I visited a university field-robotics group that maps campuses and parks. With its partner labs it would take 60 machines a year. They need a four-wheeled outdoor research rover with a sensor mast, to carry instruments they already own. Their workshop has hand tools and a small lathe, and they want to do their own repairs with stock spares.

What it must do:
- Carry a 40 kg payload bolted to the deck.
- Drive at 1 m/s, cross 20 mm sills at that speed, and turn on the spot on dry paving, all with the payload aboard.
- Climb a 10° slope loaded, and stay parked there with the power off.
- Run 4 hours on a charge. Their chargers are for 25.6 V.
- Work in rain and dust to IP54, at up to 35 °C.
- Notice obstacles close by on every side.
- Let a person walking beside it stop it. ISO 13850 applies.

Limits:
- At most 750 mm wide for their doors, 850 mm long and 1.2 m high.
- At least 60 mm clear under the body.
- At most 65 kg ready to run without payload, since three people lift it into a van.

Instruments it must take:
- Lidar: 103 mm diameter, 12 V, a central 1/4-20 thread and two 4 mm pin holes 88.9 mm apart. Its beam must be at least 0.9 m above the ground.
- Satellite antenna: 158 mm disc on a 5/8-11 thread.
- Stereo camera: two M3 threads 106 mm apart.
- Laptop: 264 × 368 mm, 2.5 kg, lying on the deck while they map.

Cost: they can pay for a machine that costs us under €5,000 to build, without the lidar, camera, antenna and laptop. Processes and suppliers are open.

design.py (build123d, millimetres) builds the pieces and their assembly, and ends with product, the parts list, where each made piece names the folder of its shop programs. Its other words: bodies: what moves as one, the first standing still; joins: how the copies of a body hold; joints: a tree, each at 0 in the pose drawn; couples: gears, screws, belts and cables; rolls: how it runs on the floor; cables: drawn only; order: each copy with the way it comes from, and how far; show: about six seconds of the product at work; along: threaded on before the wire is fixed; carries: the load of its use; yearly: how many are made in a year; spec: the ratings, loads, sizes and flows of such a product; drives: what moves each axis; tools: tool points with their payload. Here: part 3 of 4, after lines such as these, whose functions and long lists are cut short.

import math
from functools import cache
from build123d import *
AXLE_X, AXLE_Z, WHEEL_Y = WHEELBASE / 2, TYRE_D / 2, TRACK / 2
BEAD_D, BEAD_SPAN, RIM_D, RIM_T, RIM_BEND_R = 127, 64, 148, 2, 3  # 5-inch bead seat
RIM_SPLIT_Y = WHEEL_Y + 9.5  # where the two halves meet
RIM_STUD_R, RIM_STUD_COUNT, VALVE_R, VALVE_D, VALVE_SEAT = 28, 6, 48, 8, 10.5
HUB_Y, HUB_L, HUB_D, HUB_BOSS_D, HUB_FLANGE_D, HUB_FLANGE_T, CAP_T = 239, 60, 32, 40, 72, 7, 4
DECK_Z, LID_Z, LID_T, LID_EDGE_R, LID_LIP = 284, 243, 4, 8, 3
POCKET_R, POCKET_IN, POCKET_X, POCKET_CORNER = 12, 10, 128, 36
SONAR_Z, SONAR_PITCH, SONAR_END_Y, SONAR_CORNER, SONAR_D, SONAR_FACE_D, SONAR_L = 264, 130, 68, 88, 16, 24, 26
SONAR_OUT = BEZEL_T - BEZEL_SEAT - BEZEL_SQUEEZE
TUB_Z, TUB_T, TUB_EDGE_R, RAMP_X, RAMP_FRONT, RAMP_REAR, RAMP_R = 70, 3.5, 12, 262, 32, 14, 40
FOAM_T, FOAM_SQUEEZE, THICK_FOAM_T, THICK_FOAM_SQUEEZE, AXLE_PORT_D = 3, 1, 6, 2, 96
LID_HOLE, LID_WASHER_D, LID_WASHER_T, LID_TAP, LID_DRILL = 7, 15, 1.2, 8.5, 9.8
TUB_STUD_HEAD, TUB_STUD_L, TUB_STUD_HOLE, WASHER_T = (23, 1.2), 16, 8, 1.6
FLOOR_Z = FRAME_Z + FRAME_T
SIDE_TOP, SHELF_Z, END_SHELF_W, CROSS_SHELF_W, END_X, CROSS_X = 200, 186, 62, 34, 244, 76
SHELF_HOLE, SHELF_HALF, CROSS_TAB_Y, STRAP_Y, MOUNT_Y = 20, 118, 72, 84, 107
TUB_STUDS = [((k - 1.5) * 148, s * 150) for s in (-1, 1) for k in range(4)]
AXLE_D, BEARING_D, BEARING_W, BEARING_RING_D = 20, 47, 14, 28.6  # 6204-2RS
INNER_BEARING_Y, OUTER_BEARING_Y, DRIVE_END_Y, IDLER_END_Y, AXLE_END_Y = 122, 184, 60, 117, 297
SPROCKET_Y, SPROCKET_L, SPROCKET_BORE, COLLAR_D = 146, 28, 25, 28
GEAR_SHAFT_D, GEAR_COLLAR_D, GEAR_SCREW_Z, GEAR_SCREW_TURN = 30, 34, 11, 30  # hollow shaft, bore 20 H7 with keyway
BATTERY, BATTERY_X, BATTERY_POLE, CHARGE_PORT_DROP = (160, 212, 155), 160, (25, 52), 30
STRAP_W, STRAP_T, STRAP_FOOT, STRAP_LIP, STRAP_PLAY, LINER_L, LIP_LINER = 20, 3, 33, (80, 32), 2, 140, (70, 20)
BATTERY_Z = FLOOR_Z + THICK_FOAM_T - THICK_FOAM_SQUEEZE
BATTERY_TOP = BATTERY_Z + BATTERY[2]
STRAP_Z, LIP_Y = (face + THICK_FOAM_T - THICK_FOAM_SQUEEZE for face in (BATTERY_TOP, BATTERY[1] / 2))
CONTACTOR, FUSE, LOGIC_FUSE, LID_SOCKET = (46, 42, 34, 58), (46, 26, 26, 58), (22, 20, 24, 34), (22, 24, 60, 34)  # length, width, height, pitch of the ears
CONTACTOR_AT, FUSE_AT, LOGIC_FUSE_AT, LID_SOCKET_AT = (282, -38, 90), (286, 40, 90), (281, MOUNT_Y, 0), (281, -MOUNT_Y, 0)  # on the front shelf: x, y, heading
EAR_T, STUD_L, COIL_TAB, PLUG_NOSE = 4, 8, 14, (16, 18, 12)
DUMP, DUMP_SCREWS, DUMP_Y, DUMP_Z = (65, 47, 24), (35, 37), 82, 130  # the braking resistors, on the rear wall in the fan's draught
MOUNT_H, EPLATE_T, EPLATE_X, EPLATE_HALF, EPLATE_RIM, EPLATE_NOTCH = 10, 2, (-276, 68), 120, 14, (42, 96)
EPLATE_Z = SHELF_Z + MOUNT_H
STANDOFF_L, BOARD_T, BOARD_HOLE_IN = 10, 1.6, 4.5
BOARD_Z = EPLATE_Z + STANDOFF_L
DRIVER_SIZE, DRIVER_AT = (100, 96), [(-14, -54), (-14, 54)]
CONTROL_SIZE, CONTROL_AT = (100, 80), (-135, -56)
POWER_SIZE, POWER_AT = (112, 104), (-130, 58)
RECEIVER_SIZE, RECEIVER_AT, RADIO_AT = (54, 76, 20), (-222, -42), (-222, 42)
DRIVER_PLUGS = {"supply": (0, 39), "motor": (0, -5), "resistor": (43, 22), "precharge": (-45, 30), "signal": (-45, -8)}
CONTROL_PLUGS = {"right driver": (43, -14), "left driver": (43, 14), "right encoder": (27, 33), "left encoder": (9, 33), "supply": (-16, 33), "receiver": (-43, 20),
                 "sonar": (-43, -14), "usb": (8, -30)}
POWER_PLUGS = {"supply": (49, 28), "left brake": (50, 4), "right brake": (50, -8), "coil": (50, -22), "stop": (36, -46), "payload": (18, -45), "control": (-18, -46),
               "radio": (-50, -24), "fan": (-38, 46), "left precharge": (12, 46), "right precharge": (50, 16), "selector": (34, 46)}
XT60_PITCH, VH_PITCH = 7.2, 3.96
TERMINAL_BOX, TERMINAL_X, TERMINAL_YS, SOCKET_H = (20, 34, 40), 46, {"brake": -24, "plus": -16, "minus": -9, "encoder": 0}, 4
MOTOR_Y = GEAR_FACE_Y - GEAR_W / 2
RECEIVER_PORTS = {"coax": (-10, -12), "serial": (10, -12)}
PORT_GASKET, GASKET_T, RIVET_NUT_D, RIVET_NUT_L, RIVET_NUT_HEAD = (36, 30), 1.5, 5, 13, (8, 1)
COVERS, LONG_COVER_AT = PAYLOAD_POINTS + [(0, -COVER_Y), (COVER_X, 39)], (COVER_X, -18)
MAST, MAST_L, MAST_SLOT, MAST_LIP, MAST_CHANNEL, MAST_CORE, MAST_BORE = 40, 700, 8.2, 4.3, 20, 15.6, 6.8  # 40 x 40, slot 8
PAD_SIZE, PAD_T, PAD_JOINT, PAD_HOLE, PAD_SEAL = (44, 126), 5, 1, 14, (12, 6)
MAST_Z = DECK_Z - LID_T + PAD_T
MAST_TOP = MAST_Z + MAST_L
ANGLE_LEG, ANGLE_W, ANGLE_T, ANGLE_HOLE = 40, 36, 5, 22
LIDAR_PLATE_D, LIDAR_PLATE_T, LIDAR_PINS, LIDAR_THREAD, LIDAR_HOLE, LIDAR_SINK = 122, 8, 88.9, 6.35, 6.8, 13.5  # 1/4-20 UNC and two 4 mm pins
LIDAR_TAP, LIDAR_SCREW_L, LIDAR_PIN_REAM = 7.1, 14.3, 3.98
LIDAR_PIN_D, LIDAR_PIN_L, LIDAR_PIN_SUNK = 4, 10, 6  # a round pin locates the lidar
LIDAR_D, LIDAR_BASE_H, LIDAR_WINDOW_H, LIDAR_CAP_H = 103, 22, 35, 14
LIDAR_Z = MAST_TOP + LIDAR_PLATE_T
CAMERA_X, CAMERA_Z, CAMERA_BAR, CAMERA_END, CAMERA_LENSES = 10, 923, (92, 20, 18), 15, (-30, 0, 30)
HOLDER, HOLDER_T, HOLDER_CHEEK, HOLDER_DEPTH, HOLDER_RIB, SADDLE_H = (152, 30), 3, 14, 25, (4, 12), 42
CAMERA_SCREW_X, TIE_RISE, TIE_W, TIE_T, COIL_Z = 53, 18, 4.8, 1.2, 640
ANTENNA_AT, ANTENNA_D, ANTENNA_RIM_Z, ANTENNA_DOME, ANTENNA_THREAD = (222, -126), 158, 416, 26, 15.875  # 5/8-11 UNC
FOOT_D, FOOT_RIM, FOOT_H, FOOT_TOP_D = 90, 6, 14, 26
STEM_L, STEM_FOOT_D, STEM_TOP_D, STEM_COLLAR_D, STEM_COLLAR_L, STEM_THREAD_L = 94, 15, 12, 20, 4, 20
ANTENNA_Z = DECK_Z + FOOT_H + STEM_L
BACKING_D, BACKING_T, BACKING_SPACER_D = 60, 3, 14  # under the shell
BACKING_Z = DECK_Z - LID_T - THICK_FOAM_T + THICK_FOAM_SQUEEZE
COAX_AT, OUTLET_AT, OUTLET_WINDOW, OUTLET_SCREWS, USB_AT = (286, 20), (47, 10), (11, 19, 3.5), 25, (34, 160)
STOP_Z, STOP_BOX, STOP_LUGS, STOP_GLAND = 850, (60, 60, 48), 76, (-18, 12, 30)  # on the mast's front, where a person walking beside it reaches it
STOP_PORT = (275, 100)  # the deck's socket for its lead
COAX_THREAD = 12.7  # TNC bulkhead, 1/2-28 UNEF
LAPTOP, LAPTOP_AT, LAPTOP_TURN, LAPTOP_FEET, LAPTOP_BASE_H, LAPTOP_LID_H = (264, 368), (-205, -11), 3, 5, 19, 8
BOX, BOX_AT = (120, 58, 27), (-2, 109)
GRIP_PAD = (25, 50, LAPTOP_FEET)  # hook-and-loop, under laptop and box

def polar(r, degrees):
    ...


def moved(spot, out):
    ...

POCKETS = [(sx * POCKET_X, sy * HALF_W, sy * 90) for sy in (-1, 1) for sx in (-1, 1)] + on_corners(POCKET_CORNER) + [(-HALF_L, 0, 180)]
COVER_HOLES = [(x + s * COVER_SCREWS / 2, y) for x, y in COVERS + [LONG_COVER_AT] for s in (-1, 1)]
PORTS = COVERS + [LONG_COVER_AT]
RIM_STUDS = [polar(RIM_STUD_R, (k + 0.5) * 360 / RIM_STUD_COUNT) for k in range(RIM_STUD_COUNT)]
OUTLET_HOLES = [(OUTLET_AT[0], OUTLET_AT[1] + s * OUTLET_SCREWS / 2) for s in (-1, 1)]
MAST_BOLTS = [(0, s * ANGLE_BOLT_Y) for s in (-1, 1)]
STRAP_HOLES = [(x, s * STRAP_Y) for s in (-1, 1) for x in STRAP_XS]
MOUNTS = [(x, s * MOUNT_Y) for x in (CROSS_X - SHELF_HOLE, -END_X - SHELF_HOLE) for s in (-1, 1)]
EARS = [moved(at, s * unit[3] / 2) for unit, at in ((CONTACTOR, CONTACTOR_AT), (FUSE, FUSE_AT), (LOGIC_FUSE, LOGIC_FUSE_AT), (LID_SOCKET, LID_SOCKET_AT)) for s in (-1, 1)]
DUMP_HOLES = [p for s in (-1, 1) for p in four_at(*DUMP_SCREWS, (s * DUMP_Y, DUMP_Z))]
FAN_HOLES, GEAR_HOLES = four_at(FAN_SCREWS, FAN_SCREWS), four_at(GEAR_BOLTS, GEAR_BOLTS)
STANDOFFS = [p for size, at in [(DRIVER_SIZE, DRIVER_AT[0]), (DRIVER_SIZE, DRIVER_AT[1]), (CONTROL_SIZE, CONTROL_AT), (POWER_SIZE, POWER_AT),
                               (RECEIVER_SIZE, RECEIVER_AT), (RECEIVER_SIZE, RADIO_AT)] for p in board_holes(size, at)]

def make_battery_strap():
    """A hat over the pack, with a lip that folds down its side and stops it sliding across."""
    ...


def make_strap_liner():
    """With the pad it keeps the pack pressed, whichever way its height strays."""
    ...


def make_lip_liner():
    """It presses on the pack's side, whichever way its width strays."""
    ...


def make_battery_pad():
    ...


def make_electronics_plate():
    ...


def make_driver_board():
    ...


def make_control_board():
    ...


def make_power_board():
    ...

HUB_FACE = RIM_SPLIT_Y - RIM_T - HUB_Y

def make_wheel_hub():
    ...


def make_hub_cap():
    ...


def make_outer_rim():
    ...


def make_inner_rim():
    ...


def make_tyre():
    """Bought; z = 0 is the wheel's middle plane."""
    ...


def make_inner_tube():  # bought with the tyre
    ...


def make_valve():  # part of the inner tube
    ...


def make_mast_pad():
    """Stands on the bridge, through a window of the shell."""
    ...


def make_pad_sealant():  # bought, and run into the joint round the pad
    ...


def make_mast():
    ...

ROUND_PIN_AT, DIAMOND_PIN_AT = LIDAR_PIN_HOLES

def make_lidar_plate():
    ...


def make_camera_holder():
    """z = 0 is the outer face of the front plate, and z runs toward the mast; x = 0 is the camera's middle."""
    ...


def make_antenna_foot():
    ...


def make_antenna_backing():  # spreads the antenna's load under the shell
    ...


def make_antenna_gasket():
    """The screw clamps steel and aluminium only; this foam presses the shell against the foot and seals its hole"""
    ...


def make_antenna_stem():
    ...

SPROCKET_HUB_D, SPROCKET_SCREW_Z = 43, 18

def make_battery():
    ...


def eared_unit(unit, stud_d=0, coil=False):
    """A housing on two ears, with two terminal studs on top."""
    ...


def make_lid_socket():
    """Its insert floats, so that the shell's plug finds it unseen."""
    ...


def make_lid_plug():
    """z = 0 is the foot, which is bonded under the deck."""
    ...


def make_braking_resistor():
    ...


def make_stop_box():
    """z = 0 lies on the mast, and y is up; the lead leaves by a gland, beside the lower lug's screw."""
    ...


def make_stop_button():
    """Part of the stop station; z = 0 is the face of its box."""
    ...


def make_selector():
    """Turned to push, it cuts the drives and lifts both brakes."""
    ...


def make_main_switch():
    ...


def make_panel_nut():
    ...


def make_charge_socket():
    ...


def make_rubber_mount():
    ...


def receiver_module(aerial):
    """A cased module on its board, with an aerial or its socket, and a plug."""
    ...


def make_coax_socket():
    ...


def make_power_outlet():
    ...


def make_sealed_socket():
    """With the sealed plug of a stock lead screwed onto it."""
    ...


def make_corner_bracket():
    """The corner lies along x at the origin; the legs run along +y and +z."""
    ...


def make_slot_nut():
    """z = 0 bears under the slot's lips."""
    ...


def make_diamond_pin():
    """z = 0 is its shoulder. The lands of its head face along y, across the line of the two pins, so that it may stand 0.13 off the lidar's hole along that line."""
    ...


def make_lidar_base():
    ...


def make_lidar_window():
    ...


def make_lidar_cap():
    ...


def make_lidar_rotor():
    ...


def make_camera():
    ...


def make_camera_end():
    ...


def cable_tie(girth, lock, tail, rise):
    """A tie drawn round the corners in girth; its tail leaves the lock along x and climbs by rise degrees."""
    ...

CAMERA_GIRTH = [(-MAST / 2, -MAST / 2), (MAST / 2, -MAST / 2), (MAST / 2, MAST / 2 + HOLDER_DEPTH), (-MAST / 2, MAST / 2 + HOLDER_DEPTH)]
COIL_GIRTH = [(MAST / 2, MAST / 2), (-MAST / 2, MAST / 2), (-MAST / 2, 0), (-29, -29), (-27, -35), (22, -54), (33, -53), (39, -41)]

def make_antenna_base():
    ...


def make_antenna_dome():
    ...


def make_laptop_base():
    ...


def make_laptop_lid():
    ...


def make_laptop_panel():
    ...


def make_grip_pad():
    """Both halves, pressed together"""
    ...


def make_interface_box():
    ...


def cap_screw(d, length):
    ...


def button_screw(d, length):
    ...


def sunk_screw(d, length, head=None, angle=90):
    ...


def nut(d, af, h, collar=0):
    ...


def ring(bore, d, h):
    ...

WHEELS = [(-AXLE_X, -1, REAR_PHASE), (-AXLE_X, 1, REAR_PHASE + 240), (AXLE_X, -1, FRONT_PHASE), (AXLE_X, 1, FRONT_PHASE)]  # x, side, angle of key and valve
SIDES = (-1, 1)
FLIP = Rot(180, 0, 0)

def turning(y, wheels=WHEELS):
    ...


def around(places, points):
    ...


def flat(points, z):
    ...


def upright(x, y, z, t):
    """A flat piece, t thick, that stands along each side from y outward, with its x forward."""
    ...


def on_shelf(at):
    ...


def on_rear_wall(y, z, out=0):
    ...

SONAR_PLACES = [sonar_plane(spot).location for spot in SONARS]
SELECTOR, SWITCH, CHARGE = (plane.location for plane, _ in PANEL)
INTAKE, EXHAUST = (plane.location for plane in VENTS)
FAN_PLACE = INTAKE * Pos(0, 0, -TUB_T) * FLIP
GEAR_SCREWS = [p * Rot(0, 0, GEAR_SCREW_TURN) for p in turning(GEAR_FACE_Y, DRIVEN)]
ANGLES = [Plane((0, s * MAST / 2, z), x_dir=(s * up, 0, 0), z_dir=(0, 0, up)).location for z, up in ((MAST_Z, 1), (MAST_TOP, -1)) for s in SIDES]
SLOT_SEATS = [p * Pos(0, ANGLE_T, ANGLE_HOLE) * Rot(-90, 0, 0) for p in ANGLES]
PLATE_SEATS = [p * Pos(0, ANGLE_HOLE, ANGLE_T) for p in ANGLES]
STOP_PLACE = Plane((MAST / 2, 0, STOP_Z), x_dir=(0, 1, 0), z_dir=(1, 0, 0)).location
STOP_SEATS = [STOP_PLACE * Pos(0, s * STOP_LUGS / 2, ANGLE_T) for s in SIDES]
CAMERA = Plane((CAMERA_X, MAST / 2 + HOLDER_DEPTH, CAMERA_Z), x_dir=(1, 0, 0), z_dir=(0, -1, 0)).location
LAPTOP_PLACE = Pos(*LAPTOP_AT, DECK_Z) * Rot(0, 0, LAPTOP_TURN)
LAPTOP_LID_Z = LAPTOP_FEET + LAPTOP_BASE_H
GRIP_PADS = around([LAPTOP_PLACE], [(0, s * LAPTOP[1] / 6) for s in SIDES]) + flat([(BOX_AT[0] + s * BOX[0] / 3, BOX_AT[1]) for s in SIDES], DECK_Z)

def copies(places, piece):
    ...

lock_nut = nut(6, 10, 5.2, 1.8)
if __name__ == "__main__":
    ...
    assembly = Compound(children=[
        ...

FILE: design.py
        *copies(turning(HUB_Y), make_wheel_hub()),  # Wheel hub
        *copies(turning(RIM_SPLIT_Y + RIM_T), make_outer_rim()),  # Outer rim
        *copies([p * FLIP for p in turning(RIM_SPLIT_Y - RIM_T)], make_inner_rim()),  # Inner rim
        *copies([p * FLIP for p in around(turning(RIM_SPLIT_Y + RIM_T), RIM_STUDS)], ring(0, 6, 20)),  # Rim stud
        *copies([p * FLIP for p in around(turning(HUB_Y + HUB_FACE - HUB_FLANGE_T), RIM_STUDS)], lock_nut),  # Rim nut
        *copies(turning(WHEEL_Y), make_tyre()),  # Tyre
        *copies(turning(WHEEL_Y), make_inner_tube()),  # Inner tube
        *copies(around(turning(WHEEL_Y + VALVE_SEAT), [(VALVE_R, 0)]), make_valve()),  # Valve
        *copies(turning(HUB_Y + HUB_L), make_hub_cap()),  # Hub cap
        *copies(turning(HUB_Y + HUB_L + CAP_T), cap_screw(8, 25)),  # Hub screw

        Pos(BATTERY_X, 0, FLOOR_Z) * make_battery_pad(),  # Battery pad-1
        Pos(BATTERY_X, 0, BATTERY_Z) * make_battery(),  # Battery-1
        *copies([Location((BATTERY_X, s * STRAP_Y, SHELF_Z), (0, 0, 90 - 90 * s)) for s in SIDES], make_battery_strap()),  # Battery strap
        *copies([Pos(BATTERY_X, s * STRAP_Y, STRAP_Z - THICK_FOAM_T) for s in SIDES], make_strap_liner()),  # Strap liner
        *copies(upright(BATTERY_X, LIP_Y - THICK_FOAM_T, STRAP_Z - STRAP_LIP[1] + LIP_LINER[1] / 2 + 2, THICK_FOAM_T), make_lip_liner()),  # Lip liner
        *copies(flat(STRAP_HOLES, SHELF_Z + STRAP_T), button_screw(5, 10)),  # Strap screw
        on_shelf(CONTACTOR_AT) * eared_unit(CONTACTOR, 6, coil=True),  # Contactor-1
        on_shelf(FUSE_AT) * eared_unit(FUSE, 6),  # Main fuse-1
        on_shelf(LOGIC_FUSE_AT) * eared_unit(LOGIC_FUSE, 4),  # Logic fuse-1
        on_shelf(LID_SOCKET_AT) * make_lid_socket(),  # Lid socket-1
        *copies([on_rear_wall(s * DUMP_Y, DUMP_Z) for s in SIDES], make_braking_resistor()),  # Braking resistor
        *copies(flat(EARS, SHELF_Z + EAR_T) + [on_rear_wall(y, z, EAR_T) for y, z in DUMP_HOLES], cap_screw(4, 12)),  # Ear screw
        STOP_PLACE * make_stop_box(),  # Stop box-1
        STOP_PLACE * Pos(0, 0, STOP_BOX[2]) * make_stop_button(),  # Stop button-1
        SELECTOR * make_selector(),  # Brake release switch-1
        SWITCH * make_main_switch(),  # Main switch-1
        *copies([SELECTOR * Pos(0, 0, -TUB_T) * FLIP, SWITCH], make_panel_nut()),  # Panel nut
        CHARGE * make_charge_socket(),  # Charge socket-1
        *copies(flat(MOUNTS, SHELF_Z), make_rubber_mount()),  # Rubber mount
        Pos(0, 0, EPLATE_Z) * make_electronics_plate(),  # Electronics plate-1
        *copies(flat(MOUNTS, EPLATE_Z + EPLATE_T), button_screw(4, 8)),  # Mount screw
        *copies(flat(STANDOFFS, EPLATE_Z), ring(3, 4.2, STANDOFF_L)),  # Standoff
        *copies(flat(DRIVER_AT, BOARD_Z), make_driver_board()),  # Motor driver board
        Pos(*CONTROL_AT, BOARD_Z) * make_control_board(),  # Controller board-1
        Pos(*POWER_AT, BOARD_Z) * make_power_board(),  # Power board-1
        Pos(*RECEIVER_AT, BOARD_Z) * receiver_module(SOCKET_H),  # Satellite receiver-1
        Pos(*RADIO_AT, BOARD_Z) * receiver_module(30),  # Radio stop receiver-1
        *copies(flat(STANDOFFS, BOARD_Z + BOARD_T), button_screw(3, 8)),  # Board screw
        Pos(*COAX_AT, LID_Z + LID_T) * make_coax_socket(),  # Coax socket-1
        Pos(*COAX_AT, LID_Z) * FLIP * nut(COAX_THREAD, 16, 3.2),  # Coax nut-1
        Pos(*OUTLET_AT, DECK_Z) * make_power_outlet(),  # Power outlet-1
        *copies(flat(OUTLET_HOLES, DECK_Z + 3), button_screw(2.5, 10)),  # Outlet screw
        *copies([p * FLIP for p in flat(OUTLET_HOLES, DECK_Z - LID_T)], nut(2.5, 5, 2)),  # Outlet nut
        Pos(*USB_AT, DECK_Z) * make_sealed_socket(),  # USB socket-1
        Pos(*STOP_PORT, DECK_Z) * make_sealed_socket(),  # Stop socket-1
        Pos(*LID_SOCKET_AT[:2], DECK_Z - LID_T) * make_lid_plug(),  # Lid plug-1

        Pos(0, 0, MAST_Z - PAD_T) * make_mast_pad(),  # Mast pad-1
        Pos(0, 0, MAST_Z - PAD_T) * make_pad_sealant(),  # Pad sealant-1
        *copies(flat(MAST_BOLTS, MAST_Z - (PAD_T + PAD_SEAL[1]) / 2), ring(6, *PAD_SEAL)),  # Mast screw seal
        Pos(0, 0, MAST_Z) * make_mast(),  # Mast-1
        *copies(ANGLES, make_corner_bracket()),  # Corner bracket
        *copies([p * Pos(0, -MAST_LIP, ANGLE_HOLE) * Rot(-90, 0, 0) for p in ANGLES] + [p * Pos(0, 0, -ANGLE_T - MAST_LIP) for p in STOP_SEATS], make_slot_nut()),  # Slot nut
        *copies(SLOT_SEATS + PLATE_SEATS[:2] + STOP_SEATS, ring(6.4, 12, WASHER_T)),  # Mast washer
        *copies([p * Pos(0, 0, WASHER_T) for p in SLOT_SEATS + STOP_SEATS], cap_screw(6, 16)),  # Slot screw
        *copies([p * Pos(0, 0, WASHER_T) for p in PLATE_SEATS[:2]], cap_screw(6, 25)),  # Mast foot screw
        *copies(PLATE_SEATS[2:], cap_screw(6, 12)),  # Lidar plate screw
        Pos(0, 0, MAST_TOP) * make_lidar_plate(),  # Lidar plate-1
        Pos(*ROUND_PIN_AT, LIDAR_Z - LIDAR_PIN_SUNK) * ring(0, LIDAR_PIN_D, LIDAR_PIN_L),  # Lidar pin-1
        Pos(*DIAMOND_PIN_AT, LIDAR_Z) * make_diamond_pin(),  # Diamond pin-1
        Pos(0, 0, MAST_TOP) * FLIP * sunk_screw(LIDAR_THREAD, LIDAR_SCREW_L, 13.4, 82),  # Lidar screw-1
        Pos(0, 0, LIDAR_Z) * make_lidar_base(),  # Lidar base-1
        Pos(0, 0, LIDAR_Z + LIDAR_BASE_H) * make_lidar_window(),  # Lidar window-1
        Pos(0, 0, LIDAR_Z + LIDAR_BASE_H + LIDAR_WINDOW_H) * make_lidar_cap(),  # Lidar cap-1
        Pos(0, 0, LIDAR_Z + LIDAR_BASE_H + 0.1) * make_lidar_rotor(),  # Lidar rotor-1
        CAMERA * make_camera_holder(),  # Camera holder-1
        CAMERA * Pos(0, 0, HOLDER_T) * make_camera(),  # Camera-1
        *copies([CAMERA * Rot(0, 0, a) * Pos((CAMERA_BAR[0] + CAMERA_END) / 2, 0, HOLDER_T) for a in (0, 180)], make_camera_end()),  # Camera end
        *copies([CAMERA * Pos(s * CAMERA_SCREW_X, 0) * FLIP for s in SIDES], button_screw(3, 8)),  # Camera screw
        Pos(0, 0, CAMERA_Z + TIE_RISE) * cable_tie(CAMERA_GIRTH, 0, 80, 7),  # Upper camera tie-1
        Pos(0, 0, CAMERA_Z - TIE_RISE) * cable_tie(CAMERA_GIRTH, 0, -42, -46),  # Lower camera tie-1
        Pos(0, 0, COIL_Z) * cable_tie(COIL_GIRTH, 4, -120, 7),  # Coil tie-1
        Pos(*ANTENNA_AT, DECK_Z) * make_antenna_foot(),  # Antenna foot-1
        Pos(*ANTENNA_AT, DECK_Z + FOOT_H) * make_antenna_stem(),  # Antenna stem-1
        Pos(*ANTENNA_AT, BACKING_Z) * ring(8.4, BACKING_SPACER_D, DECK_Z - BACKING_Z),  # Antenna spacer-1
        Pos(*ANTENNA_AT, BACKING_Z) * make_antenna_gasket(),  # Antenna gasket-1
        Pos(*ANTENNA_AT, BACKING_Z - BACKING_T) * make_antenna_backing(),  # Antenna backing plate-1
        Pos(*ANTENNA_AT, BACKING_Z - BACKING_T) * FLIP * ring(10.4, 16, 1),  # Antenna washer-1
        Pos(*ANTENNA_AT, BACKING_Z - BACKING_T + 0.15) * FLIP * ring(8.7, 10.4, 1.3),  # Antenna washer seal-1
        Pos(*ANTENNA_AT, BACKING_Z - BACKING_T - 1) * FLIP * cap_screw(8, 40),  # Antenna screw-1
        Pos(*ANTENNA_AT, ANTENNA_Z) * make_antenna_base(),  # Antenna base-1
        Pos(*ANTENNA_AT, ANTENNA_RIM_Z + 1) * make_antenna_dome(),  # Antenna dome-1
        *copies(GRIP_PADS, make_grip_pad()),  # Hook-and-loop pad
        Pos(*BOX_AT, DECK_Z + GRIP_PAD[2]) * make_interface_box(),  # Interface box-1
        LAPTOP_PLACE * make_laptop_base(),  # Laptop base-1
        LAPTOP_PLACE * Pos(0, 0, LAPTOP_LID_Z) * make_laptop_lid(),  # Laptop lid-1
        LAPTOP_PLACE * Pos(0, 0, LAPTOP_LID_Z + LAPTOP_LID_H - 1) * make_laptop_panel(),  # Laptop lid panel-1
    ])


# ================================================================ the product
def n(name, *numbers):
    """Copies by number; a range stands for all its numbers."""
    return [f"{name}-{k}" for item in numbers for k in (item if isinstance(item, range) else [item])]


def upto(name, last, first=1):
    return n(name, range(first, last + 1))


def four(name, wheel, after=0):
    return upto(name, after + 4 * wheel, after + 4 * wheel - 3)


def on_rim(name, wheel):
    return upto(name, RIM_STUD_COUNT * wheel, RIM_STUD_COUNT * (wheel - 1) + 1)


def made(folder, material, finish, **more):
    return {"folder": folder, "material": material, "finish": finish, **more}


def bought(name, finish, grams=None, material=None, **more):
    return {"bought": name, "finish": finish, **({"grams": grams} if grams else {}), **({"material": material} if material else {}), **more}


def thread(d, pitch, start, end, male=False):
    return {"male": male, "d": d, "pitch": pitch, "from": list(start), "to": list(end)}


def axle_of(wheel):
    return f"Drive axle-{wheel}" if wheel < 3 else f"Idler axle-{wheel - 2}"

def wheel_body(w):
    parts = [axle_of(w), *n("Bearing inner ring", w, w + 4), *on_rim("Rim stud", w), *on_rim("Rim nut", w)]
    parts += [f"{name}-{w}" for name in ("Axle circlip", "Hub key", "Sprocket key", "Sprocket", "Sprocket set screw", "Seal sleeve", "Wheel hub", "Outer rim", "Inner rim", "Tyre",
                                         "Inner tube", "Valve", "Hub cap", "Hub screw")]
    if w < 3:
        parts += [f"{name}-{w}" for name in ("Drive key", "Gearmotor output", "Output set screw")]
    return parts


BLUE, STEEL, SILVER, BLACK = "#0a8ad2 plastic", "stainless steel", "aluminium", "#16181c plastic"
SHEET, BAR = "aluminium 5052-H32", "aluminium 6061-T6"
GEARMOTOR = "right-angle hollow-shaft DC gear motor 24 V 250 W 3000 rpm, 40:1, with spring brake 1 N m 24 V 8 W, 1000-line encoder and winding thermistor"
FILTER = "louvred fan guard 80 mm with filter mat, IP54"
IDLER = "idler sprocket 06B-1, 15 teeth, on a sealed 6201 bearing"
LID_CONNECTOR = "blind-mate connector, 14 contacts 5 A and one coaxial"
TYRE = "pneumatic block-tread tyre 265 x 90 for a 5-inch rim, 1.5 bar, with inner tube and valve"
LIDAR = "16-channel lidar 12 V 8 W with its direct-drive motor, 600 rpm"
STEREO = "USB stereo camera 5 V 2 W"
ANTENNA = "GNSS survey antenna, 5/8-11 thread, TNC"
BONDED_SEAL = "bonded seal M8, 8.7 x 16 x 1"
COMPUTER = "15-inch laptop with its own battery"
STOP_STATION = "emergency stop station, latching, normally closed, 24 V 3 A, IP65, in a yellow box with two lugs"

PIECES = {
    "Upper shell": made("upper_shell", "ASA", BLUE),
    "Lower shell": made("lower_shell", "ASA", BLUE),
    "Belt plate": made("belt_plate", BAR, SILVER),
    "Upper gasket": made("upper_gasket", "foam", "dark grey foam"),
    "Lower gasket": made("lower_gasket", "foam", "dark grey foam"),
    "Axle boot": made("axle_boot", "rubber EPDM", "black rubber"),
    "Sonar bezel": made("sonar_bezel", "TPE", "#d5d8dc plastic"),
    "Frame tray": made("frame_tray", SHEET, SILVER),
    "Inner wall": made("inner_wall", SHEET, SILVER),
    "End wall": made("end_wall", SHEET, SILVER),
    "Cross wall": made("cross_wall", SHEET, SILVER),
    "Deck bridge": made("deck_bridge", BAR, SILVER),
    "Deck post": made("deck_post", "stainless steel 303", STEEL),
    "Torque arm": made("torque_arm", BAR, SILVER),
    "Battery strap": made("battery_strap", SHEET, SILVER),
    "Strap liner": made("strap_liner", "foam", "dark grey foam"),
    "Lip liner": made("lip_liner", "foam", "dark grey foam"),
    "Battery pad": made("battery_pad", "foam", "dark grey foam"),
    "Electronics plate": made("electronics_plate", SHEET, SILVER),
    "Motor driver board": made("driver_board", "FR4", "green"),
    "Controller board": made("control_board", "FR4", "green"),
    "Power board": made("power_board", "FR4", "green"),
    "Drive axle": made("drive_axle", "steel C45", "blackened steel"),
    "Idler axle": made("idler_axle", "steel C45", "blackened steel"),
    "Outer housing": made("outer_housing", BAR, SILVER),
    "Inner housing": made("inner_housing", BAR, SILVER),
    "Seal sleeve": made("seal_sleeve", "stainless steel 303", STEEL),
    "Wall pin": made("wall_pin", "stainless steel 303", STEEL),
    "Wheel hub": made("wheel_hub", "free-cutting steel 11SMnPb30", "zinc steel"),
    "Hub cap": made("hub_cap", "stainless steel 303", STEEL),
    "Outer rim": made("outer_rim", "steel DC01", "zinc steel"),
    "Inner rim": made("inner_rim", "steel DC01", "zinc steel"),
    "Port cover": made("port_cover", SHEET, "#8f98a3 paint"),
    "Long port cover": made("long_port_cover", SHEET, "#8f98a3 paint"),
    "Port gasket": made("port_gasket", "foam", "dark grey foam"),
    "Mast pad": made("mast_pad", BAR, SILVER),
    "Mast": made("mast", "aluminium 6063-T6", SILVER),
    "Lidar plate": made("lidar_plate", BAR, SILVER),
    "Camera holder": made("camera_holder", "PETG", "#2a7fa6 plastic"),
    "Antenna foot": made("antenna_foot", BAR, "black paint"),
    "Antenna stem": made("antenna_stem", BAR, SILVER),
    "Antenna backing plate": made("antenna_backing", SHEET, SILVER),
    "Antenna gasket": made("antenna_gasket", "foam", "dark grey foam"),

    "Tyre": bought(TYRE, "black rubber", 1050, "rubber NR"),
    "Inner tube": bought(TYRE, "black rubber", 160, "rubber"),
    "Valve": bought(TYRE, "chrome", 8, "brass C360"),
    "Gearmotor": bought(GEARMOTOR, "#26282c paint", 3400, threads=[thread(6, 1, (x, y, 0), (x, y, -15)) for x, y in GEAR_HOLES]),
    "Terminal box": bought(GEARMOTOR, BLACK, 20),
    "Gearmotor output": bought(GEARMOTOR, "steel", 280, threads=[thread(6, 1, *[(*polar(d / 2, 90 + GEAR_SCREW_TURN), GEAR_SCREW_Z) for d in (GEAR_COLLAR_D, AXLE_D)])]),
    "Arm bush": bought("flanged rubber bush 12 x 20 x 5, NBR 70 Shore A", "black rubber", 1.5, "rubber NBR"),
    "Idler sprocket": bought(IDLER, "blackened steel", 65, "steel C45"),
    "Idler inner ring": bought(IDLER, "steel", 12, "bearing steel 100Cr6"),
    "Sprocket": bought("sprocket 06B-1, 18 teeth, bore 25 keyed", "blackened steel", 230, "steel C45",
                       threads=[thread(6, 1, (0, SPROCKET_HUB_D / 2, SPROCKET_SCREW_Z), (0, SPROCKET_BORE / 2, SPROCKET_SCREW_Z))]),
    "Chain": bought("roller chain 06B-1, 94 links with a joining link", "steel", 370),
    "Bearing inner ring": {"bought": "BEARING 6204"},
    "Bearing outer ring": {"bought": "BEARING 6204"},
    "Bore circlip": bought("circlip DIN 472 47 x 1.75", "blackened steel", 7, "spring steel", flexible=True),
    "Axle circlip": bought("circlip DIN 471 20 x 1.2", "blackened steel", 1.5, "spring steel"),
    "Pin clip": {"bought": "DIN6799 9"},
    "Lip seal": bought("radial shaft seal 28 x 40 x 7 NBR", "black rubber", 9, "rubber NBR"),
    "Boot clamp": bought("stepless ear clamp 60 x 5", STEEL, 5, "stainless steel 304"),
    "Hub key": bought("parallel key DIN 6885 A 6 x 6 x 45", "steel", 12, "steel C45"),
    "Sprocket key": bought("parallel key DIN 6885 A 8 x 7 x 28", "steel", 11, "steel C45"),
    "Drive key": bought("parallel key DIN 6885 A 6 x 6 x 50", "steel", 14, "steel C45"),
    "Battery": bought("LiFePO4 battery 25.6 V 30 Ah with BMS protection and thermistor, 60 A, and a fused charge port", "#24364f plastic", 6800),
    "Contactor": bought("DC contactor 80 A, coil 24 V 4 W", BLACK, 210),
    "Main fuse": bought("MIDI fuse 40 A 32 V in its holder", BLACK, 50),
    "Logic fuse": bought("blade fuse 7.5 A 32 V in its stud holder", BLACK, 20),
    "Braking resistor": bought("aluminium-housed braking resistor 4.7 ohm 100 W", SILVER, 115),
    "Fan": bought("fan 80 x 25, 24 V 3 W, 75 m3/h, IP55", BLACK, 95),
    "Filter guard": bought(FILTER, BLACK, 22),
    "Filter mat": bought(FILTER, "white felt", 3, "felt"),
    "Lid socket": bought(f"{LID_CONNECTOR}, floating socket", BLACK, 45),
    "Lid plug": bought(f"{LID_CONNECTOR}, plug", BLACK, 30),
    "Radio stop receiver": bought("radio emergency stop receiver 24 V 1 W, contact 2 A, opens on loss of signal, reset from its handset", "#e0b400 plastic", 90),
    "Brake release switch": bought("key selector switch 22 mm, two poles, two positions, 24 V 3 A, IP65", BLACK, 50, threads=[thread(22, 1.5, (0, 0, 0), (0, 0, -18), True)]),
    "Stop button": bought(STOP_STATION, "#c0281e plastic", 50),
    "Stop box": bought(STOP_STATION, "#e0b400 plastic", 130),
    "Stop socket": bought("panel socket M16, 2 pins, 3 A, IP67, with sealed plug", BLACK, 18, threads=[thread(16, 1.5, (0, 0, 0), (0, 0, -14), True)]),
    "Main switch": bought("battery isolator switch 22 mm, 32 V 100 A, IP65", BLACK, 90, threads=[thread(22, 1.5, (0, 0, -TUB_T), (0, 0, 13 - TUB_T), True)]),
    "Panel nut": bought("panel nut M22 x 1.5", "zinc steel", 9, threads=[thread(22, 1.5, (0, 0, 0), (0, 0, 5))]),
    "Charge socket": bought("keyed charge socket 16 mm, 2 pins, 10 A, IP67 with its cap", "chrome", 15, threads=[thread(16, 1.5, (0, 0, 0), (0, 0, -16), True)]),
    "Rubber mount": bought("vibration mount 15 x 10, M4 male and female", "black rubber", 6, threads=[thread(4, 0.7, (0, 0, 0), (0, 0, -8), True), thread(4, 0.7, (0, 0, MOUNT_H), (0, 0, MOUNT_H - 7))]),
    "Satellite receiver": bought("RTK GNSS receiver module 5 V 1.5 W", SILVER, 70),
    "Ultrasonic sensor": bought("ultrasonic range sensor M16, RS-485, 5 V 0.1 W, IP67", "#1b2029 plastic", 14, threads=[thread(16, 1.5, (0, 0, 0), (0, 0, 5 - SONAR_L), True)]),
    "Coax socket": bought("TNC bulkhead socket, IP67, with plug and boot", BLACK, 25, threads=[thread(COAX_THREAD, 0.907, (0, 0, 0), (0, 0, -14), True)]),
    "Coax nut": bought("panel nut 1/2-28 UNEF", "chrome", 3, threads=[thread(COAX_THREAD, 0.907, (0, 0, 0), (0, 0, 3.2))]),
    "Power outlet": bought("XT60E panel socket, potted, with plug", "#d9d27a plastic", 14),
    "USB socket": bought("USB panel socket M16, IP67, with sealed plug", BLACK, 18, threads=[thread(16, 1.5, (0, 0, 0), (0, 0, -14), True)]),
    "Hook-and-loop pad": bought("self-adhesive hook-and-loop pad 25 x 50, mushroom type", BLACK, 3),
    "Corner bracket": bought("die-cast corner bracket 40 x 40 x 36 for slot 8", SILVER, 48, "aluminium A380"),
    "Slot nut": bought("slot nut M6 for slot 8", "zinc steel", 12, threads=[thread(6, 1, (0, 0, 1.5), (0, 0, -6))]),
    "Lidar base": bought(LIDAR, SILVER, 330, threads=[thread(LIDAR_THREAD, 1.27, (0, 0, 0), (0, 0, LIDAR_TAP))]),
    "Lidar window": bought(LIDAR, "#0b0b0d plastic", 40),
    "Lidar cap": bought(LIDAR, SILVER, 110),
    "Lidar rotor": bought(LIDAR, BLACK, 350),
    "Lidar screw": bought("flat head socket screw 1/4-20 UNC x 9/16", STEEL, 4, threads=[thread(LIDAR_THREAD, 1.27, (0, 0, -4.1), (0, 0, -LIDAR_SCREW_L), True)]),
    "Diamond pin": bought("diamond locating pin, head 4 x 5, shank 3 m6 x 5", STEEL, 0.6),
    "Camera": bought(STEREO, BLACK, 60),
    "Camera end": bought(STEREO, "#e4ebf2 plastic", 6, threads=[thread(3, 0.5, (CAMERA_SCREW_X - (CAMERA_BAR[0] + CAMERA_END) / 2, 0, 0), (CAMERA_SCREW_X - (CAMERA_BAR[0] + CAMERA_END) / 2, 0, 7))]),
    "Upper camera tie": bought("cable tie 4.8 x 300", "white plastic", 2, "PA6", flexible=True),
    "Lower camera tie": bought("cable tie 4.8 x 250", "white plastic", 2, "PA6", flexible=True),
    "Coil tie": bought("cable tie 4.8 x 280", "white plastic", 2, "PA6", flexible=True),
    "Antenna base": bought(ANTENNA, "#3a4048 paint", 280, threads=[thread(ANTENNA_THREAD, 2.309, (0, 0, 0), (0, 0, STEM_THREAD_L + 2))]),
    "Antenna dome": bought(ANTENNA, "#f2f2f6 plastic", 120),
    "Interface box": bought("lidar interface box 12 V, fused, with Ethernet socket", BLACK, 160),
    "Laptop base": bought(COMPUTER, "#b4b7be paint", 1800),
    "Laptop lid": bought(COMPUTER, "#b4b7be paint", 550),
    "Laptop lid panel": bought(COMPUTER, "#0e131c paint", 150),
    "Tub stud": bought("bonding stud M6 x 16 on a 23 mm head", STEEL, 7, threads=[thread(6, 1, (0, 0, 1), (0, 0, TUB_STUD_L), True)]),
    "Tub washer": bought("wide washer ISO 7093 M6", STEEL, 3),
    "Lid stop ring": bought("thick washer DIN 7349 M5, 5.3 x 15 x 2", STEEL, 2.4),
    "Lid screw": bought("button head screw M5 x 14 with captive 15 mm washer", STEEL, 4, threads=[thread(5, 0.8, (0, 0, -1), (0, 0, LID_WASHER_T - 14), True)]),
    "Antenna spacer": bought("spacer 8.4 x 14 x 8", STEEL, 6),
    "Rivet nut": bought("closed-end knurled rivet nut M3, flat head with seal", STEEL, 1.5, threads=[thread(3, 0.5, (0, 0, -LID_T), (0, 0, 2 - RIVET_NUT_L))]),
    "Pin bolt": bought("square-neck bolt ISO 8678 M8 x 16", STEEL, 13, threads=[thread(8, 1.25, (0, 0, -3), (0, 0, -16), True)]),
    "Pad sealant": bought("polyurethane sealant", "grey rubber", 2, "TPU"),
    "Mast screw seal": bought("rubber bush 6 x 12 x 6, EPDM", "black rubber", 0.6, "rubber EPDM"),
    "Antenna washer": bought(BONDED_SEAL, STEEL, 1),
    "Antenna washer seal": bought(BONDED_SEAL, "black rubber", 0.1, "rubber NBR"),
    "Rim stud": {"bought": "STUD M6x20", "finish": "zinc steel"},
    "Hub screw": {"bought": "ISO4762 M8x25", "finish": "dark grey steel"},
    "Mast foot screw": {"bought": "ISO4762 M6x25", "finish": "dark grey steel"},
    **{name: {"bought": standard, "finish": STEEL} for name, standard in {
        "Clinch nut M6": "CLINCH M6", "Clinch nut M5": "CLINCH M5", "Clinch nut M4": "CLINCH M4", "Standoff": "STANDOFF M3x10", "Tub nut": "ISO7040 M6",
        "Bridge screw": "ISO10642 M6x16", "Nut M16": "ISO4035 M16x1.5", "Fan screw": "ISO7380 M4x45", "Guard screw": "ISO7380 M4x20", "Guard nut": "ISO10511 M4",
        "Cover screw": "ISO10642 M3x12", "Inner housing screw": "ISO4762 M6x16", "Outer housing screw": "ISO4762 M6x25", "Sprocket set screw": "ISO4026 M6x8",
        "Mast washer": "ISO7089 M6", "Gearmotor screw": "ISO7380 M6x16", "Rim nut": "ISO7040 M6", "Output set screw": "ISO4026 M6x8", "Strap screw": "ISO7380 M5x10",
        "Ear screw": "ISO4762 M4x12", "Mount screw": "ISO7380 M4x8", "Board screw": "ISO7380 M3x8", "Outlet nut": "ISO4032 M2.5", "Outlet screw": "ISO7380 M2.5x10",
        "Slot screw": "ISO4762 M6x16", "Lidar plate screw": "ISO4762 M6x12", "Lidar pin": "ISO2338 4x10", "Camera screw": "ISO7380 M3x8", "Antenna screw": "ISO4762 M8x40"}.items()},
}

# Self-clinching hardware and dowel pins, by the piece that they are pressed into.
PRESSED_IN = {
    "Frame tray-1": upto("Clinch nut M6", 22),
    "Inner wall-1": four("Clinch nut M6", 1, 22) + four("Clinch nut M6", 3, 22),
    "Inner wall-2": four("Clinch nut M6", 2, 22) + four("Clinch nut M6", 4, 22),
    "Cross wall-1": n("Clinch nut M5", 1, 3) + n("Clinch nut M4", 1, 2),
    "End wall-1": n("Clinch nut M5", 2, 4) + upto("Clinch nut M4", 12, 5),
    "End wall-2": n("Clinch nut M4", 3, 4) + upto("Clinch nut M4", 20, 13),
    "Deck bridge-1": upto("Clinch nut M6", 44, 39),
    "Electronics plate-1": upto("Standoff", len(STANDOFFS)),
    "Lidar plate-1": ["Lidar pin-1", "Diamond pin-1"],
    **{f"Outer rim-{w}": on_rim("Rim stud", w) for w in range(1, 5)},
}
WALLS = ["Inner wall-1", "Inner wall-2", "End wall-1", "End wall-2", "Cross wall-1"]
PORT_COVERS = [*upto("Port cover", len(COVERS)), "Long port cover-1"]

JOINS = [[part, sheet, "press"] for sheet, parts in PRESSED_IN.items() for part in parts]
JOINS += [[wall, "Frame tray-1", "weld"] for wall in WALLS] + [[a, b, "weld"] for a in WALLS[:2] for b in WALLS[2:]]  # TIG stitch fillets
JOINS += [["Upper gasket-1", "Belt plate-1", "glue"], ["Lower gasket-1", "Belt plate-1", "glue"], ["Battery pad-1", "Frame tray-1", "glue"],
          *[[f"Port gasket-{k}", cover, "glue"] for k, cover in enumerate(PORT_COVERS, 1)], ["Antenna gasket-1", "Antenna backing plate-1", "glue"],
          *[[f"{liner}-{k}", f"Battery strap-{k}", "glue"] for liner in ("Strap liner", "Lip liner") for k in (1, 2)]]  # self-adhesive foam
JOINS += [["Laptop lid panel-1", "Laptop lid-1", "glue"]]
JOINS += [[f"Hook-and-loop pad-{k}", on_it, "glue"] for k, held in enumerate(["Laptop base-1"] * 2 + ["Interface box-1"] * 2, 1) for on_it in (held, "Upper shell-1")]
JOINS += [["Coil tie-1", "Mast-1", "tie"]]
JOINS += [[f"Valve-{w}", f"Inner tube-{w}", "glue"] for w in range(1, 5)]  # vulcanised on by the tube's maker
JOINS += [["Pad sealant-1", "Mast pad-1", "glue"], ["Pad sealant-1", "Upper shell-1", "glue"], ["Power outlet-1", "Upper shell-1", "glue"],
          *[[guard, "Lower shell-1", "glue"] for guard in n("Filter guard", 1, 2)]]  # outlet and guards are bedded in the same sealant
JOINS += [[stud, "Lower shell-1", "glue"] for stud in upto("Tub stud", len(TUB_STUDS))]  # methacrylate; the tub's floor has no hole
JOINS += [["Lid plug-1", "Upper shell-1", "glue"]]  # methacrylate too, in a jig
JOINS += [[insert, "Upper shell-1", "crimp"] for insert in upto("Rivet nut", len(COVER_HOLES))]  # upset with a rivet-nut tool
JOINS += [[f"Pin clip-{k}", f"Wall pin-{k}", "snap"] for k in range(1, 5)]
JOINS += [[tie, held, "tie"] for tie in ("Upper camera tie-1", "Lower camera tie-1") for held in ("Mast-1", "Camera holder-1")]
for w in range(1, 5):
    JOINS += [[f"Axle boot-{w}", "Lower shell-1", "glue"], [f"Boot clamp-{w}", f"Axle boot-{w}", "clamp"]]  # both are renewed when the axle is drawn
    JOINS += [[f"Lip seal-{w}", f"Outer housing-{w}", "press"], [f"Bearing inner ring-{w}", axle_of(w), "press"], [f"Bearing inner ring-{w + 4}", axle_of(w), "press"]]
    JOINS += [[f"Tyre-{w}", f"Outer rim-{w}", "press"], [f"Tyre-{w}", f"Inner rim-{w}", "press"]]  # the tube's air presses the beads on the flanges
    JOINS += [[f"Bore circlip-{w}", f"Outer housing-{w}", "snap"], [f"Axle circlip-{w}", axle_of(w), "snap"]]  # set into their grooves with pliers
# The lid, outlet, camera and stop box screws clamp plastic, which a liquid lock would crack: they come with a nylon patch and go in dry
# Every other machine screw without a lock nut, the set screws too, goes in with medium threadlocker, which also seals its thread; it isn't listed as a join


def put(names, way=None, travel=40, **more):
    return {"put": [names] if isinstance(names, str) else names, **({"from": [round(v, 5) for v in way], "travel": travel} if way else {}), **more}


def group(name, *steps):
    return {"group": name, "steps": list(steps)}


def axis_of(place, x=0, y=0, z=1):
    return tuple((place * Pos(x, y, z)).position - place.position)


ABOVE, BELOW, AHEAD, ASTERN = (0, 0, 1), (0, 0, -1), (1, 0, 0), (-1, 0, 0)


def across(side):
    return (0, side, 0)


def frame_steps():
    """Nuts are pressed into the single sheets; these are set into the tray's slots, welded, and bored in line."""
    nuts = lambda w: four("Clinch nut M6", w)
    steps = [put("Frame tray-1"), put(nuts(1) + nuts(3), across(1), 10), put(nuts(2) + nuts(4), across(-1), 10), put(upto("Clinch nut M6", 22, 17), BELOW, 10)]
    steps += [group(f"inner wall {k}", put(f"Inner wall-{k}"), put(PRESSED_IN[f"Inner wall-{k}"], across(s), 10)) for k, s in enumerate(SIDES, 1)]
    steps += [group("cross wall", put("Cross wall-1"), put(PRESSED_IN["Cross wall-1"], BELOW, 10)), group("front wall", put("End wall-1"), put(PRESSED_IN["End wall-1"], BELOW, 10)),
              group("rear wall", put("End wall-2"), put(PRESSED_IN["End wall-2"][:2], BELOW, 10), put(PRESSED_IN["End wall-2"][2:], AHEAD, 10))]
    return steps + [put(f"@{wall}", ABOVE, 170) for wall in ("inner wall 1", "inner wall 2", "cross wall", "rear wall", "front wall")]


def wall_steps(k, s):
    """Inner housings, tensioner and torque pin of one side. Each pin is turned onto its bolt"""
    out, inward = across(s), across(-s)
    return [put(n("Inner housing", k, k + 2), inward, 30), put(four("Inner housing screw", k) + four("Inner housing screw", k + 2), inward, 25),
            group(f"tensioner {k}", put(f"Wall pin-{k}"), put([f"Idler sprocket-{k}", f"Idler inner ring-{k}"], out, 20), put(f"Pin clip-{k}", ASTERN, 20)),
            put(f"@tensioner {k}", ABOVE, 100), put(f"Pin bolt-{k}", inward, 25), put(f"Pin bolt-{k + 2}", out, 20), put(f"Wall pin-{k + 2}", inward, 20)]


def gearmotor_steps(k, s):
    """It is lowered between the axles and slid onto its own; it comes out the same way, and the axle stays."""
    out, slide = across(s), INNER_BEARING_Y - DRIVE_END_Y
    return [group(f"gearmotor {k}", put([f"Gearmotor-{k}", f"Terminal box-{k}", f"Gearmotor output-{k}"]),
                  group(f"arm {k}", put(f"Torque arm-{k}"), put(f"Arm bush-{k}", out, 10), put(f"Arm bush-{k + 2}", across(-s), 10)),
                  put(f"@arm {k}", out, 35), put(four("Gearmotor screw", k), out, 25)),
            put(f"@gearmotor {k}", path=[[0, -s * slide, 0], [0, 0, 170]]), put(f"Output set screw-{k}", axis_of(GEAR_SCREWS[k - 1], 0, 1, 0), 15), put(f"Pin clip-{k + 2}", ASTERN, 20)]


def axle_steps(w):
    """One cartridge: housing, bearings, axle and sprocket, slid in from outside."""
    place, s = turning(0)[w - 1], WHEELS[w - 1][1]
    out, inward, keyside = across(s), across(-s), axis_of(place, 1, 0, 0)
    bearing = lambda k: [f"Bearing inner ring-{k}", f"Bearing outer ring-{k}"]
    tail = IDLER_END_Y - DRIVE_END_Y if w < 3 else 0
    steps = [put(f"Outer housing-{w}"), put(f"Lip seal-{w}", inward, 45), put(bearing(w), inward, 35), put(f"Bore circlip-{w}", inward, 20), put(axle_of(w), inward, 140),
             put(f"Seal sleeve-{w}", out, 110), put(f"Hub key-{w}", keyside, 10), put(f"Sprocket key-{w}", path=[[round(4.5 * v, 3) for v in keyside], [0, -s * (80 + tail), 0]]),
             put(f"Sprocket-{w}", inward, 80 + tail), put(f"Sprocket set screw-{w}", axis_of(place, 0, 1, 0), 15), put(bearing(w + 4), inward, 40 + tail),
             put(f"Axle circlip-{w}", inward, 25 + tail), *[put(f"Drive key-{w}", keyside, 10)] * (w < 3)]
    return [group(f"axle {w}", *steps), put(f"@axle {w}", out, 130 + tail), put(four("Outer housing screw", w), out, 35), put(f"Axle boot-{w}", out, 130),
            put(f"Boot clamp-{w}", out, 110)]


def wheel_steps(w):
    out, inward = across(WHEELS[w - 1][1]), across(-WHEELS[w - 1][1])
    return [group(f"wheel {w}", put(f"Outer rim-{w}"), put(on_rim("Rim stud", w), out, 25), put([f"Tyre-{w}", f"Inner tube-{w}", f"Valve-{w}"], inward, 90),
                  put(f"Inner rim-{w}", inward, 70), put(f"Wheel hub-{w}", inward, 80), put(on_rim("Rim nut", w), inward, 45)),
            put(f"@wheel {w}", out, 90), put(f"Hub cap-{w}", out, 20), put(f"Hub screw-{w}", out, 35)]


def lid_steps():
    """The shell lifts off with all of this wired on it, once the mast's two screws and its own nine are out; its plug parts by itself."""
    steps = [put("Upper shell-1")]
    for k, place in enumerate(SONAR_PLACES, 1):
        steps += [put(f"Sonar bezel-{k}", axis_of(place), 15), put(f"Ultrasonic sensor-{k}", axis_of(place), 35), put(f"Nut M16-{k}", axis_of(place, z=-1), 21)]
    return steps + [put(["Coax socket-1", "USB socket-1", "Stop socket-1", "Antenna foot-1", "Power outlet-1", "Mast pad-1", *upto("Rivet nut", len(COVER_HOLES))], ABOVE, 45),
                    put("Pad sealant-1", in_place="poured"), put(["Antenna stem-1", *n("Outlet screw", 1, 2)], ABOVE, 20),
                    put(["Coax nut-1", "Nut M16-17", "Nut M16-19", "Lid plug-1", "Antenna spacer-1", *n("Outlet nut", 1, 2)], BELOW, 40),
                    group("backing", put("Antenna backing plate-1"), put("Antenna gasket-1", ABOVE, 15)), put("@backing", BELOW, 15),
                    put(["Antenna washer-1", "Antenna washer seal-1"], BELOW, 10), put("Antenna screw-1", BELOW, 45), put(upto("Port gasket", len(PORTS)), ABOVE, 20),
                    put(PORT_COVERS, ABOVE, 25), put(upto("Cover screw", len(COVER_HOLES)), ABOVE, 20)]


def tub_steps():
    """The main switch takes its two leads here, on the bench; their free ends go onto upright studs later."""
    out, inward = axis_of(SWITCH), axis_of(SWITCH, z=-1)
    steps = [put("Lower shell-1"), put(["Brake release switch-1", "Charge socket-1"], out, 45), put("Main switch-1", inward, 30), put(["Panel nut-1", "Nut M16-18"], inward, 40),
             put("Panel nut-2", out, 25), put(upto("Tub stud", len(TUB_STUDS)), ABOVE, 20), put("Fan-1", axis_of(FAN_PLACE), 30)]
    for k, (vent, screws) in enumerate(((INTAKE, "Fan screw"), (EXHAUST, "Guard screw")), 1):
        steps += [put([f"Filter guard-{k}", f"Filter mat-{k}"], axis_of(vent), 15), put(upto(screws, 4), axis_of(vent), 50), put(four("Guard nut", k), axis_of(vent, z=-1), 15)]
    return steps


ORDER = [
    *frame_steps(), put(n("Braking resistor", 1, 2), ASTERN, 70), put(upto("Ear screw", 16, 9), ASTERN, 20),
    put(["Contactor-1", "Main fuse-1", "Logic fuse-1", "Lid socket-1"], ABOVE, 30), put(upto("Ear screw", 8), ABOVE, 20),
    group("tub", *tub_steps()), put("@tub", BELOW, 170), put(upto("Tub washer", len(TUB_STUDS)), ABOVE, 150), put(upto("Tub nut", len(TUB_STUDS)), ABOVE, 150),
    *wall_steps(1, -1), *wall_steps(2, 1), *[step for w in range(1, 5) for step in axle_steps(w)],
    put(n("Chain", 1, 2), in_place="threaded"),  # each is closed by its joining link, on the raised upper run
    *gearmotor_steps(1, -1), *gearmotor_steps(2, 1), put("Battery pad-1", ABOVE, 170), put("Battery-1", ABOVE, 170),
    *[group(f"strap {k}", put(f"Battery strap-{k}"), put(f"Strap liner-{k}", BELOW, 60), put(f"Lip liner-{k}", across(-s), 45)) for k, s in enumerate(SIDES, 1)],
    put("@strap 1", ABOVE, 70), put("@strap 2", ABOVE, 70), put(upto("Strap screw", 4), ABOVE, 20), put(upto("Rubber mount", 4), ABOVE, 20),
    group("electronics", put("Electronics plate-1"), put(PRESSED_IN["Electronics plate-1"], BELOW, 15),
          put([*n("Motor driver board", 1, 2), "Controller board-1", "Power board-1", "Satellite receiver-1", "Radio stop receiver-1"], ABOVE, 20),
          put(upto("Board screw", len(STANDOFFS)), ABOVE, 15)),
    put("@electronics", ABOVE, 70), put(upto("Mount screw", 4), ABOVE, 20),
    group("belt", put("Belt plate-1"), put("Lower gasket-1", BELOW, 15), put("Upper gasket-1", ABOVE, 15), put(upto("Lid stop ring", 9), ABOVE, 10)),
    put("@belt", ABOVE, 40), put(upto("Deck post", 6), ABOVE, 30),
    group("bridge", put("Deck bridge-1"), put(PRESSED_IN["Deck bridge-1"], BELOW, 10)), put("@bridge", ABOVE, 30), put(upto("Bridge screw", 6), ABOVE, 25),
    group("lid", *lid_steps()), put("@lid", ABOVE, 70), put(upto("Lid screw", 9), ABOVE, 60),
    put(n("Mast screw seal", 1, 2), ABOVE, 15),
    *[step for w in range(1, 5) for step in wheel_steps(w)],
    group("lidar", put("Lidar plate-1"), put(PRESSED_IN["Lidar plate-1"], ABOVE, 15), put(["Lidar base-1", "Lidar window-1", "Lidar cap-1", "Lidar rotor-1"], ABOVE, 20),
          put("Lidar screw-1", BELOW, 20)),
    group("mast", put("Mast-1"), put(n("Slot nut", 1, 2), BELOW, 45), put(n("Slot nut", 3, 4), ABOVE, 45), put(n("Corner bracket", 1, 3), across(-1), 20),
          put(n("Corner bracket", 2, 4), across(1), 20), put(n("Mast washer", 1, 3), across(-1), 45), put(n("Mast washer", 2, 4), across(1), 45),
          put(n("Slot screw", 1, 3), across(-1), 45), put(n("Slot screw", 2, 4), across(1), 45),
          put(n("Slot nut", 5, 6), ABOVE, 190), put(["Stop box-1", "Stop button-1"], AHEAD, 40), put(n("Mast washer", 7, 8), AHEAD, 60), put(n("Slot screw", 5, 6), AHEAD, 75)),
    put("@mast", ABOVE, 30), put(n("Mast washer", 5, 6), ABOVE, 45), put(n("Mast foot screw", 1, 2), ABOVE, 60), put("@lidar", ABOVE, 30), put(n("Lidar plate screw", 1, 2), BELOW, 45),
    group("camera", put("Camera holder-1"), put(["Camera-1", *n("Camera end", 1, 2)], across(-1), 35), put(n("Camera screw", 1, 2), across(1), 15)),
    put("@camera", across(1), 30), put(["Upper camera tie-1", "Lower camera tie-1", "Coil tie-1"], in_place="tied"),
    put(["Antenna base-1", "Antenna dome-1"], ABOVE, 30), put(upto("Hook-and-loop pad", 4), ABOVE, 10), put("Interface box-1", ABOVE, 40),
    put(["Laptop base-1", "Laptop lid-1", "Laptop lid panel-1"], ABOVE, 40),
]


def cable(d, colour, *stretches):
    marks = [mark for stretch in stretches for mark in stretch]
    return {"d": d, "finish": f"{colour} rubber", "through": [["chassis", [round(v, 2) for v in at], [round(v, 4) for v in way]] for at, way in marks]}


def laid(d, *corners):
    """Straight runs, with a bend of 3.3 diameters at each corner."""
    points = [Vector(c) for c in corners]
    ways = [(b - a).normalized() for a, b in zip(points, points[1:])]
    marks = [(points[0], ways[0])]
    for corner, a, b in zip(points[1:], ways, ways[1:]):
        back = 3.3 * d * math.tan(math.radians(a.get_angle(b)) / 2)
        marks += [(corner - a * back, a), (corner + b * back, b)]
    marks.append((points[-1], ways[-1]))
    return [mark for k, mark in enumerate(marks) if not k or (mark[0] - marks[k - 1][0]).length > 1]


def draped(first, last, *through):
    """A loose lead through the points, with the ways in which it leaves and arrives."""
    points = [Vector(p) for p in through]
    bends = [((b - a) * (c - b).length ** 2 + (c - b) * (b - a).length ** 2).normalized() for a, b, c in zip(points, points[1:], points[2:])]
    return list(zip(points, [Vector(first), *bends, Vector(last)]))


def lead(d, colour, *corners):
    return cable(d, colour, laid(d, *corners))


def level(z, *places):
    return [(*place[:2], z) for place in places]


def down_to(plug, z, *via):
    """Along the height z, by way of via, and down into a plug."""
    return [*level(z, *via, plug), plug]


def link(d, colour, start, plug, z, *via):
    return lead(d, colour, start, *level(z, start), *down_to(plug, z, *via))


def plug(board, plugs, name, dx=0, dy=0):
    return board[0] + plugs[name][0] + dx, board[1] + plugs[name][1] + dy, BOARD_Z + BOARD_T


def on(place, x=0, y=0, z=0):
    return tuple((place * Pos(x, y, z)).position)


def shifted(point, dx=0, dy=0, dz=0):
    return point[0] + dx, point[1] + dy, point[2] + dz


def stud(unit, at, side):
    return on(on_shelf(at), side * unit[0] / 4, 0, unit[2] + STUD_L - 3)


def sonar_port(k, side, aside=0):
    return on(SONAR_PLACES[k], (5.5 + aside) * side, 0, SONAR_OUT - SONAR_L + 2.5)


MAIN, HEAVY, FEED, PAIR, MULTI, BUS, THIN = 6.5, 4.5, 3, 4, 5, 3.5, 3  # diameters: 10, 4 and 1.25 mm2, two to five cores, up to eight, sonar bus, light pairs and coax
LANES, LID_LANE, LOOP_Z = (226, 234, 242, 250, 258, 265), 269, 122  # heights at which the harness runs
SIDE_LANE, PLATE_LANE, LID_EDGE_LANE, REAR_LANE, FRONT_LANE = 116, 112, 164.5, -316, 316  # beside the battery, inside the electronics plate's rim, outside the bridge, and beyond the shelves
POLE_MINUS, POLE_PLUS = ((BATTERY_X + BATTERY_POLE[0], s * BATTERY_POLE[1], BATTERY_TOP + 9) for s in SIDES)
CHARGE_PORT = (BATTERY_X + BATTERY[0] / 2 + 3, 0, BATTERY_TOP - CHARGE_PORT_DROP)
(FUSE_IN, FUSE_OUT), (CONTACTOR_IN, CONTACTOR_OUT), (LOGIC_IN, LOGIC_OUT) = (
    [stud(unit, at, side) for side in (1, -1)] for unit, at in ((FUSE, FUSE_AT), (CONTACTOR, CONTACTOR_AT), (LOGIC_FUSE, LOGIC_FUSE_AT)))
SWITCH_IN, SWITCH_OUT = (on(SWITCH, s * 10, -3, -TUB_T - 26 - STUD_L / 2) for s in (1, -1))
SELECTOR_END, CHARGE_END = on(SELECTOR, z=-36), on(CHARGE, 0, 6, -20)
COIL_END = on(on_shelf(CONTACTOR_AT), 0, COIL_TAB + 3, CONTACTOR[2] + 2)
RECEIVER_COAX, RECEIVER_SERIAL, RADIO_PLUG = (on(Pos(*at, BOARD_Z), *RECEIVER_PORTS[port], RECEIVER_SIZE[2] + SOCKET_H)
                                              for at, port in ((RECEIVER_AT, "coax"), (RECEIVER_AT, "serial"), (RADIO_AT, "serial")))
DRIVER_PLUS, DRIVER_MINUS = ([plug(at, DRIVER_PLUGS, "supply", s * XT60_PITCH / 2) for at in DRIVER_AT] for s in (1, -1))
BOX_Z, LAPTOP_PORT_Z = DECK_Z + 14, LAPTOP_FEET + 10


def control(name):
    return plug(CONTROL_AT, CONTROL_PLUGS, name)


def power(name, dy=0):
    return plug(POWER_AT, POWER_PLUGS, name, dy=dy)


def lid_connector(x, y, z):
    """A point on the side of the shell's plug or of its socket."""
    return LID_SOCKET_AT[0] + x, LID_SOCKET_AT[1] + y, z


def from_lid_socket(d, colour, z, leaves, rises, lane, to, *via):
    """Back along the right side of the battery at the height z, inward to clear the plate's rim, then up into a lane and down to a board."""
    run = level(z, (LID_SOCKET_AT[0] - LID_SOCKET[0] / 2, -SIDE_LANE), (110, -SIDE_LANE), (80, -PLATE_LANE), (leaves, -PLATE_LANE))
    return lead(d, colour, *run, *down_to(to, lane, rises, *via))


def switch_lead(start, side, end):
    """From an upright stud, down past the shelf's edge and up to the main switch: slack to bolt it on from above."""
    drop = (FRONT_LANE, side * 75)
    return lead(MAIN, "red", shifted(start, 1.6, side * 2.5), *level(start[2], drop), *level(LOOP_Z, drop, end), end)


def side_leads(k, name):
    """Motor, brake, encoder, braking resistor, precharge and driver signals of one side."""
    s = SIDES[k]
    socket = lambda which: (TERMINAL_X, s * (MOTOR_Y + TERMINAL_YS[which]), AXLE_Z + TERMINAL_BOX[2] + SOCKET_H)
    driver = lambda which, dx=0: plug(DRIVER_AT[k], DRIVER_PLUGS, which, dx)
    behind = (REAR_LANE, s * DUMP_Y)
    return [link(HEAVY, "red", socket("plus"), driver("motor", XT60_PITCH / 2), LANES[1]), link(HEAVY, "black", socket("minus"), driver("motor", -XT60_PITCH / 2), LANES[2]),
            link(THIN, "grey", socket("brake"), power(f"{name} brake"), LANES[0], *([(44, 0), (-62, 0)], [(20, 36), (-45, 36), (-50, 60)])[k]),
            link(PAIR, "grey", socket("encoder"), control(f"{name} encoder"), LANES[4], *([], [(-30, 64), (-130, 30)])[k]),
            lead(PAIR, "orange", driver("resistor"), *level(LANES[5], driver("resistor"), (0, s * DUMP_Y), behind), (*behind, DUMP_Z), on(on_rear_wall(s * DUMP_Y, DUMP_Z), z=DUMP[2])),
            link(THIN, "grey", driver("precharge"), power(f"{name} precharge"), LANES[3], *([(-64, 70)], [])[k]),
            link(MULTI, "grey", driver("signal"), control(f"{name} driver"), LANES[1])]


def sonar_link(k):
    """From one head to the next, round the screw pocket between them. It stays outside the bridge, so that it lifts off with the shell."""
    out, back = sonar_port(k, 1, 10), sonar_port(k + 1, -1, 10)
    between = [spot for spot in POCKETS if all(math.dist(spot[:2], end[:2]) < math.dist(out, back) for end in (out, back))]
    return lead(BUS, "grey", sonar_port(k, 1), out, *level(out[2], *[moved(spot, -POCKET_IN - 20.5) for spot in between]), back, sonar_port(k + 1, -1))
